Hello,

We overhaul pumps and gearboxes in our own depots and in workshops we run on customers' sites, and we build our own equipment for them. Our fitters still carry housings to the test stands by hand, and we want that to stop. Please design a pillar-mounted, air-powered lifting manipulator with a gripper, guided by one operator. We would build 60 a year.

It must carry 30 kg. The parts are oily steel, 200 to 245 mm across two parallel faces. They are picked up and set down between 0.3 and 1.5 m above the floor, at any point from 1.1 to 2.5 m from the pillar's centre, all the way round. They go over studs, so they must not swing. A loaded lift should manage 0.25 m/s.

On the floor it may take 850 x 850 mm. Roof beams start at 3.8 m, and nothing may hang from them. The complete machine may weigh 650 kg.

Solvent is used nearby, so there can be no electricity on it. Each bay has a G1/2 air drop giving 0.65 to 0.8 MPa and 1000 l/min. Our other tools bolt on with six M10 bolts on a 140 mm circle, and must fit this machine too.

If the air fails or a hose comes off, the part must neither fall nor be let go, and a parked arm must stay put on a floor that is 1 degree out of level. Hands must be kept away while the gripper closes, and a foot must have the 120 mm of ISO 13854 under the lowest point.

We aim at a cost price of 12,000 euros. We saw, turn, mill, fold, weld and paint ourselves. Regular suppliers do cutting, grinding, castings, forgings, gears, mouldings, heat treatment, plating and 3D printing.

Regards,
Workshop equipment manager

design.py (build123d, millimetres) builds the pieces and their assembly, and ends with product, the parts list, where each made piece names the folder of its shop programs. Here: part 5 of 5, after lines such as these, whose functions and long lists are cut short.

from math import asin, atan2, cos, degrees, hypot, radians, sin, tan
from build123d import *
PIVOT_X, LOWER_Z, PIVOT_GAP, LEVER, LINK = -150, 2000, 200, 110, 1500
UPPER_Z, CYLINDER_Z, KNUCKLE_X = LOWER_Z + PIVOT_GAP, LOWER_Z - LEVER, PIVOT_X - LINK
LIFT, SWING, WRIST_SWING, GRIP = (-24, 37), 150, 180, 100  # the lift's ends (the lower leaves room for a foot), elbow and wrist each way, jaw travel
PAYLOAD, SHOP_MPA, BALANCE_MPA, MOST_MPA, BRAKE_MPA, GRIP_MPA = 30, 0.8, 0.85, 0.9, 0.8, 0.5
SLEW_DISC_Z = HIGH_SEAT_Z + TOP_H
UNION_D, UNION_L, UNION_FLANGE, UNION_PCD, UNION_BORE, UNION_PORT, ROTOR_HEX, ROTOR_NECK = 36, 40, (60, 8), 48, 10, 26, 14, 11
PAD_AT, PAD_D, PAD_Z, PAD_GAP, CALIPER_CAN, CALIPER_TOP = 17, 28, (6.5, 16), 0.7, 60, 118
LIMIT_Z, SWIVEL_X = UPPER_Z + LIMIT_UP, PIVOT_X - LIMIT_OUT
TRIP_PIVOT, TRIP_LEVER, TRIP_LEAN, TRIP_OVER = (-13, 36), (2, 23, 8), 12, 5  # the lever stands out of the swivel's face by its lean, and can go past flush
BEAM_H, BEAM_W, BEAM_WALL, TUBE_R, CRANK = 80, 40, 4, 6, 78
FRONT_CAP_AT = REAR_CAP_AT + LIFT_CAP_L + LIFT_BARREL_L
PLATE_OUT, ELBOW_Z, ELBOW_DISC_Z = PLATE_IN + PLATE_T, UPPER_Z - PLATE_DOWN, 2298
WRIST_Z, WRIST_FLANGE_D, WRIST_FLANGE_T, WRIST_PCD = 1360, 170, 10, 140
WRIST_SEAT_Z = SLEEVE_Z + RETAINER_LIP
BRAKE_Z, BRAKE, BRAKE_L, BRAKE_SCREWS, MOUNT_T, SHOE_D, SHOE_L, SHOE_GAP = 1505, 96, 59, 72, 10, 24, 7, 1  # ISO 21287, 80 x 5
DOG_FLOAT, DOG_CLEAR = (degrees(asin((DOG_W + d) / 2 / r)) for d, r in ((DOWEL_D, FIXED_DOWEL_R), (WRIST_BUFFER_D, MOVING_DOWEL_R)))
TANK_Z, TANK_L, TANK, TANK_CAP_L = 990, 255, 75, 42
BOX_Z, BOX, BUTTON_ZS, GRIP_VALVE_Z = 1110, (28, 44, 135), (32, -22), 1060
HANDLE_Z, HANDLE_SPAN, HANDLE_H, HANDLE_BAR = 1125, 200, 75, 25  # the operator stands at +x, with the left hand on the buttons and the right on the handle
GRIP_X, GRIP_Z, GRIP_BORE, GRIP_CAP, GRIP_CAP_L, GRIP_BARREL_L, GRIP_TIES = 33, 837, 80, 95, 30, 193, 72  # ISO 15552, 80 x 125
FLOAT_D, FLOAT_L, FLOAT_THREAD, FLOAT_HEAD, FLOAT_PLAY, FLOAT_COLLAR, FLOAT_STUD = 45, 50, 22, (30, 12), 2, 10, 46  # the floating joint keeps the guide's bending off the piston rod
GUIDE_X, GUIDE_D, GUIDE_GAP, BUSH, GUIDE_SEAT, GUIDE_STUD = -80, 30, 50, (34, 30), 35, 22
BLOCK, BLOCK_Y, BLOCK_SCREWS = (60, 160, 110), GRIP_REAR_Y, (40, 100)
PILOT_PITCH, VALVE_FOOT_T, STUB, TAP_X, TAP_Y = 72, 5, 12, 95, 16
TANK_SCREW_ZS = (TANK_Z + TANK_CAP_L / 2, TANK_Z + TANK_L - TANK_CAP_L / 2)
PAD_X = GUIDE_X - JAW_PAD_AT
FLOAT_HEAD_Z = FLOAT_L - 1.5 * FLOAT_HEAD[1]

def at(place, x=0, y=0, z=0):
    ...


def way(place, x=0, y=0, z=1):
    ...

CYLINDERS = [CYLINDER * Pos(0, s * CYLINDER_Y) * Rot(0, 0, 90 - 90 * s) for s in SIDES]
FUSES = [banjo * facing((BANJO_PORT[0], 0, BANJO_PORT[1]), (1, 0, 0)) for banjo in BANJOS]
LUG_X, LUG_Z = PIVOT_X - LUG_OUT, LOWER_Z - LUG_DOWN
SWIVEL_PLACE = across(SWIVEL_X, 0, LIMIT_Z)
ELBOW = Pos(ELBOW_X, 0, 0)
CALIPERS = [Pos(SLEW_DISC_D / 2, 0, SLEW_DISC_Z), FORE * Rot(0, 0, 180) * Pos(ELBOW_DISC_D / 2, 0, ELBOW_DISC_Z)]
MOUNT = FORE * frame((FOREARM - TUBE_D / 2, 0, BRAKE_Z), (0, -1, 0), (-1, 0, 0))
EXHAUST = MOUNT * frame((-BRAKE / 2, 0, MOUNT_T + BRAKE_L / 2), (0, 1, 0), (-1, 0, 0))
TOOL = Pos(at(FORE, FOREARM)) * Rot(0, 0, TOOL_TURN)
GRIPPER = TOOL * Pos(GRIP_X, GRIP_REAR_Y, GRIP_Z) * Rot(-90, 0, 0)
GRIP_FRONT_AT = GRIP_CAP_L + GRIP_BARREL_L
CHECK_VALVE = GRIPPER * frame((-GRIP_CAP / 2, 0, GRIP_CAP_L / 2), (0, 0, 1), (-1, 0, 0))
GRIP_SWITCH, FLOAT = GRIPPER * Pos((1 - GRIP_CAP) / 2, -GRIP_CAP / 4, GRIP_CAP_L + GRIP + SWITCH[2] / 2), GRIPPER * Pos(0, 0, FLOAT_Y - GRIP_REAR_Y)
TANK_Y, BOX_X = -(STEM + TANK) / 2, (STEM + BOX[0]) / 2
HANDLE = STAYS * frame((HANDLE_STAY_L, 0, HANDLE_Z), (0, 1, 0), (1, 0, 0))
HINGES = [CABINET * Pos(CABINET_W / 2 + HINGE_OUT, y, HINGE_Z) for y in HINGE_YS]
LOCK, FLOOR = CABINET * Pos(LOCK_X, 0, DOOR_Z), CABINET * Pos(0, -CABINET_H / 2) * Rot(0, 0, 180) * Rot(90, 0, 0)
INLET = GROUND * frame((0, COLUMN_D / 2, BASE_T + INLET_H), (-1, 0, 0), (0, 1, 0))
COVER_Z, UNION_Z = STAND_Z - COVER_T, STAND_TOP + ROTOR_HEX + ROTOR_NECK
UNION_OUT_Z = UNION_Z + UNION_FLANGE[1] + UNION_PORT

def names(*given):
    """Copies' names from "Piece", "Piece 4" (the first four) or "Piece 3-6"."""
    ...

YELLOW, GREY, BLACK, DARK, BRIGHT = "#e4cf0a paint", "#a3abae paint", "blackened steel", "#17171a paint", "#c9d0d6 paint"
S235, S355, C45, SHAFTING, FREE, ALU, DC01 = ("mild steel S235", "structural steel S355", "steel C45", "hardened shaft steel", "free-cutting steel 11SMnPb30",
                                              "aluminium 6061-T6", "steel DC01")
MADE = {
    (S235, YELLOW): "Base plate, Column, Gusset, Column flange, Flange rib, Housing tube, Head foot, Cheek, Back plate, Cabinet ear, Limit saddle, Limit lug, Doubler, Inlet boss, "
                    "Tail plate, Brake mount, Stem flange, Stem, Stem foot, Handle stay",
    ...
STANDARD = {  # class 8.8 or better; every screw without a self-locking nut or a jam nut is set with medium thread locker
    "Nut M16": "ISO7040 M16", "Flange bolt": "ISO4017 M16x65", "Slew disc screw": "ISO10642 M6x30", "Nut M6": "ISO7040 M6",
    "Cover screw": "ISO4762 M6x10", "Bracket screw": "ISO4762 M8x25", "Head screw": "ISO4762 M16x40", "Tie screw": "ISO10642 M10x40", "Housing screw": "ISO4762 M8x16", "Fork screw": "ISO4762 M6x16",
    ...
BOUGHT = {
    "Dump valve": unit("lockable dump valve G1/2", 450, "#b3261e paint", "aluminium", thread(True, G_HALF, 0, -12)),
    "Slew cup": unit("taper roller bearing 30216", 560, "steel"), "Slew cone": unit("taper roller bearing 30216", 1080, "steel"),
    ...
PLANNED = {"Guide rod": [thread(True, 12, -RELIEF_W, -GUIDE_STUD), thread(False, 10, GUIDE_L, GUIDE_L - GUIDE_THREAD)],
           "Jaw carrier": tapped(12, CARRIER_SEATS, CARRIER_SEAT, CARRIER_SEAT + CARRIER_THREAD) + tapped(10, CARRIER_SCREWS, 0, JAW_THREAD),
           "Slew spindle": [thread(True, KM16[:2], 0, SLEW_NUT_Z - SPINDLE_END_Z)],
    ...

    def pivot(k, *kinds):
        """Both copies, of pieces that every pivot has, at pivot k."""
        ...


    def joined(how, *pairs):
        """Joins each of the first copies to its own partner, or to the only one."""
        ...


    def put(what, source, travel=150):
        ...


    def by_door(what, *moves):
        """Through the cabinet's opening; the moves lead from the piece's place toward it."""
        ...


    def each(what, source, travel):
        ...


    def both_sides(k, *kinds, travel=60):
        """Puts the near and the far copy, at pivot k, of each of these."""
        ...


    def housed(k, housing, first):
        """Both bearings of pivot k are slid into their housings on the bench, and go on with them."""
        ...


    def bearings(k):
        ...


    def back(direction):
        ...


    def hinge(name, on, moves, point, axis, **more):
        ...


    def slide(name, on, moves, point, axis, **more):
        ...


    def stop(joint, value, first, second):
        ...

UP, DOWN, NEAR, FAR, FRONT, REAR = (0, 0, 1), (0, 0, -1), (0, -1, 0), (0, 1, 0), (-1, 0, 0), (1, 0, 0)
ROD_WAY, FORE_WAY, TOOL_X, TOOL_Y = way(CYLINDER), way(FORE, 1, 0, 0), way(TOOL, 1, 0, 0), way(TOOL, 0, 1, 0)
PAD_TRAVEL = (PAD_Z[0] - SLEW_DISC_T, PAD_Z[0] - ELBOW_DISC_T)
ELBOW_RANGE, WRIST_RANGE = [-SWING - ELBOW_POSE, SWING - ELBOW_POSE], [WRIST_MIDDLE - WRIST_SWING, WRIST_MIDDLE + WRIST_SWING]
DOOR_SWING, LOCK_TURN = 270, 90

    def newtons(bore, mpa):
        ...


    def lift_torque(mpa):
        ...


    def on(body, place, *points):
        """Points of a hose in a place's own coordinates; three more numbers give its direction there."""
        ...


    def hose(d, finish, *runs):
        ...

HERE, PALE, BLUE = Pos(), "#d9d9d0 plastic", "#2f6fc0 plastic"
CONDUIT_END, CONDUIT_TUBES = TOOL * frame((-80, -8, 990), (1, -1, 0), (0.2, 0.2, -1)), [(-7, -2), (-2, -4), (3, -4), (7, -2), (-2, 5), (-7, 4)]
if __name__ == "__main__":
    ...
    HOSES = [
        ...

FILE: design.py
        # the buttons' supply; from the stop button to the reset button and back, and to the release button; from there to the grip valve
        hose(4, PALE, on("tool", TOOL, (TANK / 2, TANK_Y, TANK_SCREW_ZS[0], 1, 0, 0), (62, -50, 1035, 0, 0.5, 1), (BOX_X, -BOX[1] / 2, 1060, 0, 1, 0))),
        *[hose(4, PALE, on("tool", TOOL, (BOX_X, BOX[1] / 2, z, *FAR), (BOX[1] / 2, BOX_X, z, -1, 0, 0))) for z in (1148, 1136, 1088)],
        hose(4, PALE, on("tool", TOOL, (-BOX[1] / 2, BOX_X, 1078, -1, 0, 0), (-45, 25, 1078, *NEAR))),
        # to the handle's button; from it and from the grip button to the two-hand block; its command to the grip valve
        hose(4, PALE, on("tool", TOOL, (BOX_X, BOX[1] / 2, 1052, *FAR), (36, 75, 1036)), on("tool", HANDLE, (-HANDLE_BAR / 2, -HANDLE_SPAN / 2, 18, 1, 0, 0))),
        hose(4, PALE, on("tool", HANDLE, (HANDLE_BAR / 2, HANDLE_SPAN / 2, 18, 1, 0, 0)), on("tool", TOOL, (-85, 105, 1205), (-55, 22, 1150, *NEAR))),
        hose(4, PALE, on("tool", TOOL, (BOX_X, 5, BOX_Z + BOX[2] / 2, *UP), (34, 44, 1202), (-28, 56, 1192), (-45, 22, 1162, *NEAR))),
        hose(4, PALE, on("tool", TOOL, (-56, 22, 1128, *FAR), (-56, 43, 1108, *DOWN), (-56, 25, 1088, *NEAR))),
        # stop and reset into the conduit; command, clamped, close and open between it and the grip valve
        *[hose(4, PALE, on("tool", TOOL, (x, 10, BOX_Z - BOX[2] / 2, *DOWN), (x - 15, x - 2, 975), (-20, x + 2, 950), (-64, x - 30, 942)), on("tool", CONDUIT_END, (*p, 0, 0, 0, -1))) for x, p in zip((46, 54), CONDUIT_TUBES[4:])],
        *[hose(4, PALE, on("tool", CONDUIT_END, (*p, 0, 0, 0, 1)), on("tool", TOOL, (x / 2 - 36, y / 2 - 2, 966, 1, y / 20, 0), (x, y, GRIP_VALVE_Z - 45, *UP)))
          for (x, y), p in zip(((-54, 20), (-47, 20), (-42, 12), (-42, 4)), CONDUIT_TUBES)]]
    product = {
        "name": "Pillar-mounted pneumatic assist manipulator",
        "yearly": 60,
        "pieces": {
            **{name: {"folder": name.lower().replace(" ", "_"), "material": material, "finish": finish, **({"threads": PLANNED[name]} if name in PLANNED else {})}
               for (material, finish), listed in MADE.items() for name in listed.split(", ")},
            "Yoke hub": {"folder": "head_hub", "material": S355, "finish": DARK},
            **{name: {"bought": size, "finish": BLACK} for name, size in STANDARD.items()},
            **BOUGHT},
        "bodies": {
            "pillar": names("Base plate"),
            "head": names("Slew spindle", "Spindle flange", "Slew cone 2", "Slew washer", "Slew nut", "Pipe bush", "Union body", "Torque arm", "Cover screw 5-6", "Torque grommet", "Torque pin", "Nut M6 7-7",
                          "Limit bush 2", "Slew bracket", "Bracket screw 4", "Slew caliper", "Head foot",
                          "Cheek 2", "Back plate", "Cabinet ear 8", "Head screw 4", "Tie bar 2", "Tie shim 4", "Tie screw 4", "End cap 13-16", "Bearing housing 6", "Housing screw 24",
                          "Pivot outer ring 6", "Cabinet stud 4", "Cabinet stay 4", "Cabinet nut 8", "Cabinet body", "Cabinet roof", "Cabinet floor", "Floor grommet", "Window grommet", "Breather", "Breather nut",
                          "Floor vent", "Vent nut", "Large plug 6", "Small plug 4", "Side grommet 2", "Door bumper 2", "Hinge nut 4", "Valve plate", "Air receiver",
                          "Pressure booster", "Valve island", "Pilot regulator 2", "Balance regulator", "Descent valve", "Brake reservoir", "Rail valve", "Valve screw 20", "Filter regulator", "Fixed leaf 2", "Hinge screw 4"),
            "upper arm": names("Upper tube", "Arm plate 2", "Arm tongue 4", "Head hub", "Elbow hub", "Limit saddle", "Limit lug 2", "Head pin", "Elbow pin")
                         + [name for k in (1, 4) for name in pivot(k, "Pivot inner ring", "Spacer", "Pivot shim", "End cap", "Cap screw")],
            "lower link": names("Beam 2", "Head crank 2", "Elbow crank 2", "Link boss 4", "Rung 2", "Rod lug 2", "Doubler 2", "Lug hub", "Lug pin", "Rod eye ball 2", "Head pin 2-2",
                                "Fork pin", "Long spacer", "Pivot shim 11-12", "Link spacer", "Beam tie 3", "Fork cap 2", "Cap screw 13-14")
                          + [name for k in (2, 5) for name in pivot(k, "Pivot inner ring", "Spacer", "Pivot shim", "End cap", "Cap screw")],
            "cylinders": names("Yoke plate", "Yoke tongue 2", "Yoke hub", "Head pin 3-3", "Yoke screw 8", "Lift rear cap 2", "Lift barrel 2", "Lift front cap 2", "Blocking valve 2", "Hose break valve 2", "Silencer 2")
                         + pivot(3, "Pivot inner ring", "Spacer", "Pivot shim", "End cap", "Cap screw"),
            "rods": names("Lift rod 2", "Coupler 2", "Jam nut 4", "Rod eye 2"),
            "limit rod": names("Limit shaft", "Limit brace", "Brace screw", "Limit rod", "Limit nut 3", "Stop nut 2", "Limit washer 2", "Limit buffer 2") + pivot(6, "End cap", "Cap screw"),
            "swivel": names("Swivel", "Trunnion 2", "Trunnion screw 2", "Limit valve", "Limit valve screw 2"), "limit lever": names("Limit lever"),
            "elbow": names("Elbow plate 2", "Elbow deck 2", "Elbow bottom seat", "Elbow tube", "Elbow top seat", "Elbow cup 2", "Elbow seal", "Elbow end cover", "Elbow disc",
                           "Elbow disc screw 6", "Stop block", "Stop buffer", "Elbow dowel 4", "Washer M8", "Stop screw", "Bearing housing 7-8", "Housing screw 25-32", "Fork housing 2", "Fork screw 8", "Pivot outer ring 7-10"),
            "forearm": names("Elbow spindle", "Spindle plug", "Elbow cone 2", "Elbow washer", "Elbow nut", "Forearm root", "Tail plate", "Nose plate", "Forearm tube", "Drop tube", "Stop lug", "Rivet nut",
                             "Hose guide", "Root foam", "Tube foam", "Conduit tie 5", "Elbow bracket", "Tail screw 2", "Caliper screw 2", "Elbow caliper", "Wrist sleeve", "Retainer", "Retainer screw 4", "Wrist outer ring 2",
                             "Stop dowel", "Brake mount", "Brake cylinder", "Brake screw 4", "Exhaust valve"),
            "tool": names("Wrist shaft", "Wrist flange", "Wrist inner ring 2", "Wrist washer", "Wrist nut", "Brake drum", "Drum screw", "Stop dowel 2-3", "Wrist buffer 2", "Stem flange", "Stem", "Stem tie", "Rivet nut 2-11", "Stem foot",
                          "Wrist bolt 6", "Wrist bolt nut 6", "Tank cap 2", "Tank barrel", "Tank elbow 2", "Tank screw 2", "Button box 2", "Stop button", "Grip button", "Reset button", "Release button", "Stem screw 8",
                          "Grip valve", "Two-hand block", "Handle stay 2", "Handle", "Handle screw 2", "Gripper deck", "Foot screw 4", "Deck screw 7", "Feed fitting", "Face plate", "Face screw 4", "Block screw 2",
                          "Grip gauge", "Gauge nut", "Grip rear cap", "Grip barrel", "Grip front cap", "Grip switch", "Grip check valve", "Clamp sensor", "Guide block", "Guide bush 4", "Fixed jaw",
                          "Washer M10 2", "Jaw screw 2", "Jaw pad", "Pad screw 2"),
            "jaw": names("Moving jaw", "Jaw pad 2-2", "Pad screw 3-4", "Jaw carrier", "Carrier screw 2", "Guide rod 2", "Jaw stop 2", "Crosshead", "Washer M10 3-4", "Crosshead screw 2", "Float stud", "Grip nut"),
            "grip rod": names("Grip rod", "Float nut", "Float body"),
            "slew pad": names("Caliper pad"), "elbow pad": names("Caliper pad 2-2"), "wrist shoe": names("Brake rod", "Brake shoe"), "dog": names("Stop dog"),
            "door": names("Door", "Door seal", "Door leaf 2", "Hinge screw 5-8", "Hinge nut 5-8", "Lock body", "Lock nut"), "cam": names("Lock insert", "Lock cam", "Cam screw")},
        "joins": [
            # The links are welded in one jig. Bearing seats, pin bores and the spindle's flange are finished after welding; the wrist's sleeve and the yoke's plate before it.
            # MIG fillet and butt welds, TIG on the cabinet; the beads are left off
            *joined("weld", ("Column", "Base plate"), ("Inlet boss", "Column"), ("Gusset 4", "Base plate"), ("Gusset 4", "Column"), ("Column flange", "Column"), ("Flange rib 4", "Column"),
                    ("Flange rib 4", "Column flange"), ("Housing tube", "Housing foot"), ("Housing top", "Housing tube"), ("Spindle flange", "Slew spindle"),
                    ("Cheek 2", "Head foot"), ("Back plate", "Head foot"), ("Cheek 2", "Back plate"), ("Cabinet ear 4", "Cheek"), ("Cabinet ear 5-8", "Cheek 2-2"),
                    ("Arm plate 2", "Upper tube"), ("Arm tongue 2", "Arm plate"), ("Arm tongue 3-4", "Arm plate 2-2"), ("Arm tongue 2", "Head hub"), ("Arm tongue 3-4", "Elbow hub"),
                    ("Limit saddle", "Upper tube"), ("Limit lug 2", "Limit saddle"), ("Limit lug 2", "Upper tube"), ("Head crank 2", "Beam 2"), ("Elbow crank 2", "Beam 2"), ("Head crank 2", "Link boss 2"),
                    ("Elbow crank 2", "Link boss 3-4"), ("Link boss 2", "Link spacer"), ("Beam 2", "Rung"), ("Beam 2", "Rung 2-2"), ("Rod lug 2", "Rung"), ("Rod lug 2", "Lug hub"), ("Doubler 2", "Beam 2"),
                    ("Yoke tongue 2", "Yoke plate"), ("Yoke tongue 2", "Yoke hub"), ("Elbow bottom seat", "Elbow tube"), ("Elbow top seat", "Elbow tube"),
                    ("Elbow deck", "Elbow bottom seat"), ("Elbow deck 2-2", "Elbow top seat"), ("Elbow plate 2", "Elbow deck"), ("Elbow plate 2", "Elbow deck 2-2"),
                    ("Elbow spindle", "Forearm root"), ("Tail plate", "Forearm root"), ("Nose plate", "Forearm root"), ("Forearm tube", "Nose plate"), ("Drop tube", "Forearm tube"),
                    ("Stop lug", "Forearm root"), ("Wrist sleeve", "Drop tube"), ("Brake mount", "Drop tube"), ("Stem flange", "Stem"), ("Stem foot", "Stem"), ("Wrist flange", "Wrist shaft"),
                    ("Handle stay 2", "Stem"), ("Cabinet roof", "Cabinet body"), ("Cabinet floor", "Cabinet body")),
            *joined("press", ("Slew cup", "Housing top"), ("Slew cup 2-2", "Housing foot"), ("Slew seal", "Housing top"), ("Pipe bush", "Slew spindle"),
                    ("Elbow cup", "Elbow top seat"), ("Elbow cup 2-2", "Elbow bottom seat"), ("Elbow seal", "Elbow top seat"),
                    ("Elbow end cover", "Elbow bottom seat"), ("Spindle plug", "Elbow spindle"),
                    ("Elbow dowel 2", "Elbow top seat"), ("Elbow dowel 3-4", "Stop block"), ("Elbow dowel 3-4", "Elbow disc"), ("Wrist buffer 2", "Stop dowel 2-3"),
                    ("Wrist inner ring 2", "Wrist shaft"), ("Limit bush 2", "Cheek 2"), ("Large plug 6", "Cabinet body"), ("Small plug 4", "Cabinet body"),
                    ("Stop dowel", "Retainer"), ("Stop dowel 2-3", "Wrist flange"), ("Guide bush 4", "Guide block"), ("Limit buffer 2", "Limit rod")),
            *joined("crimp", ("Rivet nut", "Forearm root"), ("Rivet nut 2-11", "Stem")),  # set blind, like rivets
            *joined("glue", ("Door seal", "Door"), ("Door bumper 2", "Cabinet body"), ("Jaw stop 2", "Guide rod 2"), ("Stop buffer", "Elbow disc"),
                    ("Root foam", "Forearm root"), ("Tube foam", "Forearm tube")),
            *joined("tie", ("Conduit tie 2", "Forearm tube"), ("Conduit tie 3-5", "Drop tube"), ("Beam tie 2", "Beam"), ("Beam tie 3-3", "Beam 2-2"), ("Stem tie", "Stem"))],
        "joints": [
            hinge("slew", "pillar", "head", (0, 0, SLEW_DISC_Z), UP),
            hinge("lift", "head", "lower link", (PIVOT_X, 0, LOWER_Z), FAR, range=list(LIFT)),
            hinge("knuckle", "lower link", "elbow", (KNUCKLE_X, 0, LOWER_Z), FAR),
            hinge("upper pivot", "head", "upper arm", (PIVOT_X, 0, UPPER_Z), FAR),
            hinge("cylinder pivot", "head", "cylinders", (PIVOT_X, 0, CYLINDER_Z), FAR),
            slide("stroke", "cylinders", "rods", at(CYLINDERS[0], z=FRONT_CAP_AT), ROD_WAY),
            hinge("limit pivot", "head", "limit rod", (PIVOT_X, 0, LIMIT_Z), FAR),
            slide("limit slide", "limit rod", "swivel", (SWIVEL_X, 0, LIMIT_Z), FRONT),
            hinge("limit lever", "swivel", "limit lever", at(SWIVEL_PLACE, *TRIP_PIVOT), FAR, range=[0, TRIP_LEAN + TRIP_OVER]),
            hinge("elbow", "elbow", "forearm", at(ELBOW, z=ELBOW_DISC_Z), UP, range=ELBOW_RANGE),
            hinge("wrist", "forearm", "tool", at(TOOL, z=WRIST_SEAT_Z), UP, range=WRIST_RANGE),
            hinge("dog", "tool", "dog", at(TOOL, z=WRIST_Z + WRIST_FLANGE_T), UP, range=[-DOG_FLOAT, DOG_FLOAT]),
            slide("grip", "tool", "jaw", at(TOOL, GUIDE_X, BLOCK_Y, GRIP_Z), TOOL_Y, range=[0, GRIP]),
            slide("grip stroke", "tool", "grip rod", at(GRIPPER, z=GRIP_FRONT_AT), TOOL_Y),
            slide("slew brake", "head", "slew pad", at(CALIPERS[0], -PAD_AT, 0, PAD_Z[1]), DOWN, range=[0, PAD_TRAVEL[0]]),
            slide("elbow brake", "forearm", "elbow pad", at(CALIPERS[1], -PAD_AT, 0, PAD_Z[1]), DOWN, range=[0, PAD_TRAVEL[1]]),
            slide("wrist brake", "forearm", "wrist shoe", at(MOUNT), FORE_WAY, range=[0, SHOE_GAP]),
            hinge("door", "head", "door", at(HINGES[0]), UP, range=[0, DOOR_SWING], after={"lock": LOCK_TURN}),
            hinge("lock", "door", "cam", at(LOCK), REAR, range=[0, LOCK_TURN], holds_by=["Lock body-1", "Lock insert-1"])],

        "followers": [{"joint": "dog", "between": ["Stop dog-1", "Stop dowel-1"], "pushed": True}, {"joint": "limit lever", "between": ["Limit lever-1", "Limit buffer-2"], "toward": -1}],
        "loops": [
            {"between": ["upper arm", "elbow"], "at": (KNUCKLE_X, 0, UPPER_Z), "axis": FAR},
            {"between": ["rods", "lower link"], "at": (LUG_X, 0, LUG_Z), "axis": FAR},
            {"between": ["swivel", "upper arm"], "at": (SWIVEL_X, 0, LIMIT_Z), "axis": FAR},
            {"between": ["grip rod", "jaw"], "type": "slot", "at": at(FLOAT, z=FLOAT_HEAD_Z + FLOAT_HEAD[1] / 2), "axis": UP, "along": TOOL_X}],
        "stops": [
            stop("lift", LIFT[1], "Limit buffer-1", "Swivel-1"), stop("lift", LIFT[0], "Limit buffer-2", "Swivel-1"),
            *[stop("limit lever", end, "Limit lever-1", "Limit valve-1") for end in (0, TRIP_LEAN + TRIP_OVER)],
            *[stop("elbow", end, "Stop lug-1", "Stop buffer-1") for end in ELBOW_RANGE],
            stop("wrist", WRIST_RANGE[1], "Stop dog-1", "Wrist buffer-1"), stop("wrist", WRIST_RANGE[0], "Stop dog-1", "Wrist buffer-2"),
            stop("dog", -DOG_FLOAT, "Stop dog-1", "Wrist buffer-1"), stop("dog", DOG_FLOAT, "Stop dog-1", "Wrist buffer-2"),
            stop("grip", 0, "Grip rod-1", "Grip rear cap-1"), stop("grip", GRIP, "Jaw stop-1", "Face plate-1"),
            stop("slew brake", 0, "Caliper pad-1", "Slew caliper-1"), stop("slew brake", PAD_TRAVEL[0], "Caliper pad-1", "Slew disc-1"),
            stop("elbow brake", 0, "Caliper pad-2", "Elbow caliper-1"), stop("elbow brake", PAD_TRAVEL[1], "Caliper pad-2", "Elbow disc-1"),
            stop("wrist brake", 0, "Brake rod-1", "Brake cylinder-1"), stop("wrist brake", SHOE_GAP, "Brake shoe-1", "Brake drum-1"),
            stop("door", 0, "Door seal-1", "Cabinet body-1"), stop("door", DOOR_SWING, "Door-1", "Door bumper-1")],
        "drives": [
            # The torque is that of both cylinders with the arm level; their lever shortens toward the ends as the load's does.
            # Rated is the highest balance setting that the rail keeps up at full speed, peak the highest that it keeps up at a crawl.
            {"joint": "lift", "by": ["Lift front cap-1", "Lift rod-1"], "rated": lift_torque(BALANCE_MPA), "peak": lift_torque(MOST_MPA), "speed": 15, "brake": True},
            # At the piston; a friction of 0.1 in the bushes leaves 1590 N at the pads, which hold 635 N of oiled steel, twice the payload.
            {"joint": "grip", "by": ["Grip front cap-1", "Grip rod-1"], "rated": newtons(GRIP_BORE, GRIP_MPA), "peak": newtons(GRIP_BORE, GRIP_MPA), "speed": 120},
            # Slew, elbow and wrist are turned by hand; their parking brakes hold 240, 120 and 22 N m.
            *[{"joint": joint, "by": by, "rated": newtons(bore, BRAKE_MPA), "peak": newtons(bore, BRAKE_MPA), "speed": 10} for joint, by, bore in (
                ("slew brake", ["Slew caliper-1", "Caliper pad-1"], 50), ("elbow brake", ["Elbow caliper-1", "Caliper pad-2"], 50), ("wrist brake", ["Brake cylinder-1", "Brake rod-1"], 80))]],
        "tools": [{"on": "Fixed jaw-1", "at": at(TOOL, PAD_X, BLOCK_Y + BLOCK[1] / 2, GRIP_Z), "payload_kg": PAYLOAD}],
        "carries": [{"on": ["Jaw pad-1", "Jaw pad-2"], "newtons": round(PAYLOAD * 9.81)}],
        # The machine is wholly pneumatic: it has no electric supply and no board.
        # Shop air, 0.65 to 0.8 MPa and 800 l/min while lifting: dump valve, 12 mm hose, stand pipe, rotary union, filter regulator, set to 0.6 MPa.
        # Lift rail, 1 MPa at rest and 0.9 MPa at 380 l/min: the booster, which would stall at 1.2 MPa, and the receiver feed the valve island and the balance regulator.
        #   This follows the empty (0.65 MPa) or the loaded (0.81 MPa) pilot regulator, and reaches the cylinders by the descent valve, which limits the rise, and two 10 mm hoses.
        #   Each rear port carries a blocking valve, which the run signal holds open, and a hose-break valve, which shuts by itself; the rod sides vent by silencers.
        # Brake rail, 0.8 MPa: the brake reservoir has its own check valve and nothing that bleeds, and feeds both calipers and the wrist brake
        #   by the island's normally open valve and 6 mm tubes; so the brakes stay set without a supply.
        # Tool rail, 0.6 MPa: an 8 mm hose fills the reservoir, which feeds the buttons and the grip valve; this feeds the grip cylinder at 0.5 MPa.
        #   The check valve on the closing port lets air out only while the opening port is fed, so the jaws keep their force if any tube comes off.
        # Run signal: the island latches it when the reset button is pressed, and only while the stop button is out, the trip valve finds over 0.45 MPa ahead of every check valve,
        #   and the rail valve finds the lift rail full (over 0.92 MPa; it drops out under 0.85). If one of them drops, so does the latch, and air that comes back does not set it.
        #   Without it the blocking valves shut, the brakes set, and the island passes neither close nor open; the lift's hoses fill to the balance before the blocking valves can open.
        # Grip command: the handle's button and the guarded grip button, 290 apart, feed the two-hand block, which wants both within 0.5 s and both let go before the next.
        #   The grip valve centres as soon as one is let go or the stop button takes their air, and the jaw stands. Only the clamped signal keeps it closing by itself.
        # Freeing: the latched stop button feeds the guarded release button, with which one hand opens the jaws, from the reservoir alone.
        # Gripping: the command closes the jaws. The clamped signal stands once the clamp sensor finds the full force on the piston and the grip switch finds that the jaws
        #   have not run shut empty. The island gives the loaded pressure only while it stands; if it is lost, the part stays held and the descent valve lowers it.
        # Releasing: while the command is held the island takes the empty pressure, and the descent valve lowers at 0.1 m/s. A hanging part keeps the cylinders at 0.79 MPa or more.
        #   The jaws open only when the sense line from the near cylinder lies between 0.60 and 0.68 MPa, and that signal has passed the limit valve, which the lower stop's buffer shuts
        #   20 mm of lift before the arm lands on it. A tube that comes off gives no signal. Letting go restores the loaded pressure.
        # Booster and regulators exhaust through the floor vent. The conduit's tubes are drawn as one, and the small push-in ports are left off
        "cables": HOSES,
        "order": [
            put("Base plate", UP), put("Column", UP), put("Gusset 4", UP, 1400), put("Column flange", UP), *each("Flange rib 4", DOWN, 120),
            put("Inlet boss", way(INLET), 40), put("Dump valve", way(INLET), 60),
            # Each taper bearing's cup is pressed into its housing, and its cone is laid in it; both are put in one step
            # The seal follows, and the spindle slides in through it by hand.
            {"group": "spindle", "steps": [put("Slew spindle", UP), put("Spindle flange", UP), put("Pipe bush", UP, 40), put("Slew bracket", DOWN, 40), put("Bracket screw 2", DOWN, 40)]},
            {"group": "slew unit", "steps": [
                put("Housing foot", UP), put("Housing tube", UP), put("Housing top", UP), put(names("Slew cup", "Slew cone"), UP), put("Slew seal", UP), put("Slew disc", UP),
                put("Slew disc screw 6", UP, 50), *each("Nut M6 6", DOWN, 20), put("@spindle", UP, 350), put(names("Slew cup 2-2", "Slew cone 2-2"), DOWN), put("Slew washer", DOWN),
                put("Slew nut", DOWN), {"group": "cover", "steps": [put("Grease cover", UP), put("Stand pipe", UP), put("Pipe fitting", DOWN, 40)]}, put("@cover", DOWN, 400), *each("Cover screw 4", DOWN, 30)]},
            # The supply hose is pushed into the pipe's fitting while the slew unit hangs over the column.
            put("@slew unit", UP, 200), *each("Flange bolt 4", UP, 70), *each("Nut M16 4", DOWN, 30),
            {"group": "head", "steps": [put("Head foot", UP), put("Back plate", UP), put("Cheek", NEAR), put("Cheek 2-2", FAR), put("Cabinet ear 4", NEAR), put("Cabinet ear 5-8", FAR),
                                        *both_sides(1, "Limit bush")]},
            put("@head", UP), put("Head screw 4", UP, 700), put("Torque pin", UP, 40), put("Nut M6 7-7", UP, 70),
            {"group": "union", "steps": [put(names("Union rotor", "Union body"), UP), put("Torque arm", DOWN), put("Cover screw 5-6", DOWN, 30), put("Torque grommet", UP, 20)]}, put("@union", UP, 40),
            put(names("Slew caliper", "Caliper pad"), REAR), put("Bracket screw 3-4", UP, 40),
            put("Tie bar 2", FRONT, 250), put("Tie shim 4", FRONT, 250), *[step for k in (7, 8) for step in both_sides(k, "End cap")], *[step for k in (1, 2) for step in both_sides(k, "Tie screw")],
            {"group": "cylinders", "steps": [
                put("Yoke plate", UP), put("Yoke tongue 2", back(ROD_WAY)), put("Yoke hub", NEAR, 320),
                *[put([f"{kind}-{k}" for kind in ("Lift rear cap", "Lift barrel", "Lift front cap", "Lift rod")], ROD_WAY) for k in (1, 2)],
                put("Yoke screw 8", back(ROD_WAY), 40), put("Jam nut 2", ROD_WAY), put("Coupler 2", ROD_WAY), put("Jam nut 3-4", ROD_WAY),
                *[put([f"Rod eye-{k}", f"Rod eye ball-{k}"], ROD_WAY) for k in (1, 2)], *both_sides(1, "Blocking valve", "Silencer"),
                *[put([f"Hose break valve-{k + 1}"], way(fuse), 30) for k, fuse in enumerate(FUSES)]]},
            put("@cylinders", FRONT, 200), put("Head pin 3-3", NEAR, 350), *both_sides(3, "Pivot shim", "Spacer"), *bearings(3), *both_sides(3, "End cap", "Cap screw"),
            {"group": "lower link", "steps": [
                put("Rung", UP), put("Rod lug 2", DOWN), put("Lug hub", NEAR), put("Beam", NEAR), put("Rung 2-2", FAR), put("Beam 2-2", FAR), put("Doubler 2", UP),
                put("Head crank 2", REAR), put("Link boss 2", (CRANK / 100, 0, -CRANK / 100)), put("Elbow crank 2", FRONT), put("Link boss 3-4", (-0.887, 0, -0.461)),
                put("Link spacer", DOWN)]},
            put("@lower link", UP, 500), put("Head pin 2-2", NEAR, 350), *both_sides(2, "Pivot shim", "Spacer"), *bearings(2), *both_sides(2, "End cap", "Cap screw"),
            put("Lug pin", NEAR, 200), *both_sides(5, "End cap", "Cap screw"),
            {"group": "upper arm", "steps": [
                put("Upper tube", UP), put("Arm plate", REAR), put("Arm plate 2-2", FRONT), put("Arm tongue 2", REAR), put("Arm tongue 3-4", FRONT), put("Head hub", NEAR, 320),
                put("Elbow hub", NEAR), put("Limit saddle", UP), put("Limit lug 2", UP)]},
            put("@upper arm", UP, 300), put("Head pin", NEAR, 350), *both_sides(1, "Pivot shim", "Spacer"), *bearings(1), *both_sides(1, "End cap", "Cap screw"),
            {"group": "elbow", "steps": [
                put("Elbow tube", UP), put("Elbow bottom seat", DOWN), put("Elbow top seat", UP), put("Elbow deck 2", REAR), put("Elbow plate", NEAR), put("Elbow plate 2-2", FAR),
                put("Long spacer", NEAR), *both_sides(6, "Pivot shim"), *housed(5, "Fork housing", 1), put("Fork screw 4", NEAR, 30), put("Fork screw 5-8", FAR, 30),
                *both_sides(5, "Spacer", "Pivot shim"), put(names("Elbow cup", "Elbow cone"), UP), put("Elbow seal", UP),
                {"group": "elbow disc", "steps": [put("Elbow disc", UP), put("Stop block", UP), put("Washer M8", DOWN), put("Stop screw", DOWN), put("Elbow dowel 3-4", UP, 30), put("Stop buffer", UP)]},
                put("Elbow dowel 2", UP, 30), put("@elbow disc", UP), put("Elbow disc screw 6", UP, 30)]},
            put("@elbow", FRONT, 250), put("Fork pin", NEAR, 300), *both_sides(1, "Fork cap"), *both_sides(7, "Cap screw"),
            put("Elbow pin", NEAR, 200), *both_sides(4, "Pivot shim", "Spacer"), *bearings(4), *both_sides(4, "End cap", "Cap screw"),
            put("Limit brace", UP), put("Limit shaft", NEAR, 330), *both_sides(6, "End cap", "Cap screw"), put("Brace screw", REAR, 20), put("Limit rod", FRONT, 400),
            {"group": "swivel", "steps": [put("Swivel", UP), put(names("Limit valve", "Limit lever"), DOWN, 30), put("Limit valve screw 2", DOWN, 40)]},
            *[put(name, FRONT, 350) for name in ("Limit nut", "Limit nut 2-2", "Stop nut", "Limit washer", "Limit buffer", "@swivel")], *both_sides(1, "Trunnion", "Trunnion screw"),
            *[put(name, FRONT) for name in ("Limit buffer 2-2", "Limit washer 2-2", "Stop nut 2-2", "Limit nut 3-3")],
            {"group": "forearm", "steps": [
                put("Forearm root", UP), put("Elbow spindle", DOWN), put("Tail plate", back(FORE_WAY)), put("Nose plate", FORE_WAY), put("Forearm tube", FORE_WAY), put("Drop tube", DOWN),
                put("Wrist sleeve", DOWN), put("Brake mount", back(FORE_WAY)), put("Stop lug", DOWN, 30), put("Rivet nut", UP, 30), put("Hose guide", UP, 30), put("Elbow bracket", back(FORE_WAY)),
                put("Tail screw 2", back(FORE_WAY), 30), put("Spindle plug", UP, 30), put("Root foam", DOWN), put("Tube foam", DOWN)]},
            put("@forearm", UP, 300), put(names("Elbow cup 2-2", "Elbow cone 2-2"), DOWN), put("Elbow washer", DOWN), put("Elbow nut", DOWN), put("Elbow end cover", DOWN),
            put(names("Elbow caliper", "Caliper pad 2-2"), back(FORE_WAY)), put("Caliper screw 2", UP, 100),
            {"group": "wrist", "steps": [
                put("Wrist flange", UP), put("Wrist shaft", DOWN, 200), put("Stop dowel 2-3", UP, 30), put("Wrist buffer 2", UP, 30), put("Stop dog", UP, 200),
                {"group": "retainer", "steps": [put("Retainer", UP), put("Stop dowel", DOWN, 30)]}, put("@retainer", UP, 200),
                *[put([f"Wrist outer ring-{k}", f"Wrist inner ring-{k}"], UP) for k in (1, 2)], put("Wrist washer", UP), put("Wrist nut", UP), put("Brake drum", UP), put("Drum screw", TOOL_X, 30)]},
            put("@wrist", DOWN, 200), put("Retainer screw 4", DOWN, 50),
            {"group": "wrist brake", "steps": [put(names("Brake cylinder", "Brake rod"), UP), put("Brake shoe", FORE_WAY, 40), put("Exhaust valve", way(EXHAUST), 30)]},
            {"group": "stem", "steps": [put("Stem", UP), put("Stem flange", UP), put("Stem foot", DOWN), put("Handle stay 2", TOOL_Y),
                                        put("Rivet nut 2-3", back(TOOL_Y), 30), put("Rivet nut 4-5", TOOL_X, 30), put("Rivet nut 6-7", TOOL_Y, 30), put("Rivet nut 8-11", back(TOOL_X), 30)]},
            put("@stem", DOWN), *each("Wrist bolt 6", DOWN, 40), *each("Wrist bolt nut 6", UP, 20), put("@wrist brake", back(FORE_WAY), 60), put("Brake screw 4", back(FORE_WAY), 80),
            {"group": "gripper", "steps": [
                put("Guide block", UP), put("Guide bush 2", back(TOOL_Y), 40), put("Guide bush 3-4", TOOL_Y, 40), put("Fixed jaw", TOOL_Y), put("Washer M10 2", TOOL_Y), put("Jaw screw 2", TOOL_Y, 50),
                put("Jaw pad", back(TOOL_Y), 30), put("Pad screw 2", TOOL_Y, 40), put("Gripper deck", UP), put("Deck screw 4-7", UP, 40), put("Feed fitting", UP, 30),
                {"group": "grip cylinder", "steps": [
                    put(names("Grip rear cap", "Grip barrel", "Grip front cap", "Grip rod", "Grip switch"), UP), put("Grip check valve", way(CHECK_VALVE), 30), put("Clamp sensor", UP, 30),
                    put("Float nut", TOOL_Y, 50), put(names("Float body", "Float stud"), TOOL_Y, 50),
                    {"group": "face", "steps": [put("Face plate", UP), put("Grip gauge", back(TOOL_Y), 50), put("Gauge nut", TOOL_Y, 30)]},
                    put("@face", back(TOOL_Y)), put("Face screw 4", back(TOOL_Y), 50)]},
                put("@grip cylinder", DOWN), put("Block screw 2", back(TOOL_Y), 50), put("Deck screw 3", UP, 40),
                {"group": "moving jaw", "steps": [put("Jaw carrier", UP), put("Moving jaw", TOOL_Y), put("Carrier screw 2", TOOL_Y, 50), put("Guide rod 2", TOOL_Y), put("Jaw stop 2", TOOL_Y, 600),
                                                  put("Jaw pad 2-2", TOOL_Y, 30), put("Pad screw 3-4", back(TOOL_Y), 40)]},
                put("@moving jaw", back(TOOL_Y), 600), put("Crosshead", TOOL_Y), put("Washer M10 3-4", TOOL_Y), put("Crosshead screw 2", TOOL_Y, 50), put("Grip nut", TOOL_Y, 50)]},
            put("@gripper", DOWN), *each("Foot screw 4", UP, 40),
            put(names("Tank cap 2", "Tank barrel"), back(TOOL_Y)), put("Tank screw 2", back(TOOL_Y), 90), put("Tank elbow 2", back(TOOL_X), 30), put("Button box", TOOL_X), put("Stem screw 2", TOOL_X, 50),
            put(names("Stop button", "Grip button"), TOOL_X, 40), put("Button box 2-2", TOOL_Y), put("Stem screw 3-4", TOOL_Y, 50), put(names("Reset button", "Release button"), TOOL_Y, 40),
            put(names("Grip valve", "Two-hand block"), back(TOOL_X)), put("Stem screw 5-8", back(TOOL_X), 50), put("Handle", way(HANDLE)), put("Handle screw 2", way(HANDLE), 100),
            put("Cabinet stud 4", REAR, 160), put("Cabinet stay 4", REAR),
            {"group": "cabinet", "steps": [put("Cabinet body", UP), put("Cabinet roof", UP), put("Cabinet floor", DOWN), put(names("Large plug 2", "Small plug 4", "Side grommet 2"), NEAR, 20),
                                           put("Large plug 3-6", FRONT, 20), put("Filter regulator", NEAR), put("Breather", NEAR, 20), put("Floor vent", DOWN, 30), put("Door bumper 2", FAR, 20),
                                           by_door("Valve screw 19-20", (0, 50, 0)), by_door("Breather nut", (0, 50, 0), (0, 0, 30)), by_door("Vent nut", (0, 0, 40))]},
            put("@cabinet", REAR), put("Cabinet nut 4", REAR, 220), by_door("Window grommet", (40, 0, 0), (0, 0, 30)), put("Floor grommet", DOWN, 20),
            {"group": "valves", "steps": [put("Valve plate", UP), put(names("Air receiver", "Pressure booster", "Valve island", "Pilot regulator 2", "Balance regulator", "Descent valve", "Brake reservoir", "Rail valve"), REAR),
                                          put("Valve screw 18", REAR)]},
            by_door("@valves", (25, 0, 0), (0, 0, -25)), put("Cabinet nut 5-8", REAR, 220),
            {"group": "door", "steps": [put("Door", UP), put("Hinge nut 5-8", NEAR, 40), put("Door seal", FRONT), put(names("Lock body", "Lock insert"), REAR), put("Lock nut", FRONT), put("Lock cam", FRONT),
                                        put("Cam screw", FRONT)]},
            by_door("Hinge nut 4", (0, -40, 0)), {"put": ["@door"], "path": [(0, 18, 0), (150, 0, 0)]},
            *[put([f"Fixed leaf-{k}", f"Door leaf-{k}"], FAR, 30) for k in (1, 2)], put("Hinge screw 8", FAR, 30),
            {"put": names("Conduit tie 5", "Beam tie 3", "Stem tie"), "in_place": "tied"}],
        "show": [
            {"move": {"lift": -16, "elbow": 35, "wrist": -30}, "seconds": 1.2}, {"move": {"grip": GRIP}, "seconds": 0.6}, {"move": {"lift": 28}, "seconds": 1.2},
            {"move": {"slew": 70, "elbow": 115, "wrist": 60}, "seconds": 1.6}, {"move": {"lift": -8}, "seconds": 1}, {"move": {"grip": 0}, "seconds": 0.5},
            {"move": {"lift": 0, "slew": 0, "elbow": 0, "wrist": 0}, "seconds": 1.4}],
        # The stop block is screwed to the elbow's disc, and the disc to its seat; each pair of dowel holes is then drilled and reamed through both pieces, which are marked as a set.
        # The disc's two holes for the seat's dowels are then opened to 6 H7, so that it lifts off.
        "tolerances": {"together": [["Stop block", "Elbow disc"], ["Elbow disc", "Elbow top seat"]]},
        "stands": False,
        "mounted": ["Base plate-1"],
        "spec": {"grams": 543000, "mates": [["Inlet boss-1", "G1/2"], ["Wrist flange-1", f"PCD {WRIST_PCD}"]],
                 "flows": [{"of": "air", "bar": 10 * SHOP_MPA, "in": (0, 0, COVER_Z - STUB), "out": (0, STUB - UNION_D, UNION_OUT_Z), "bore": 9}]}}
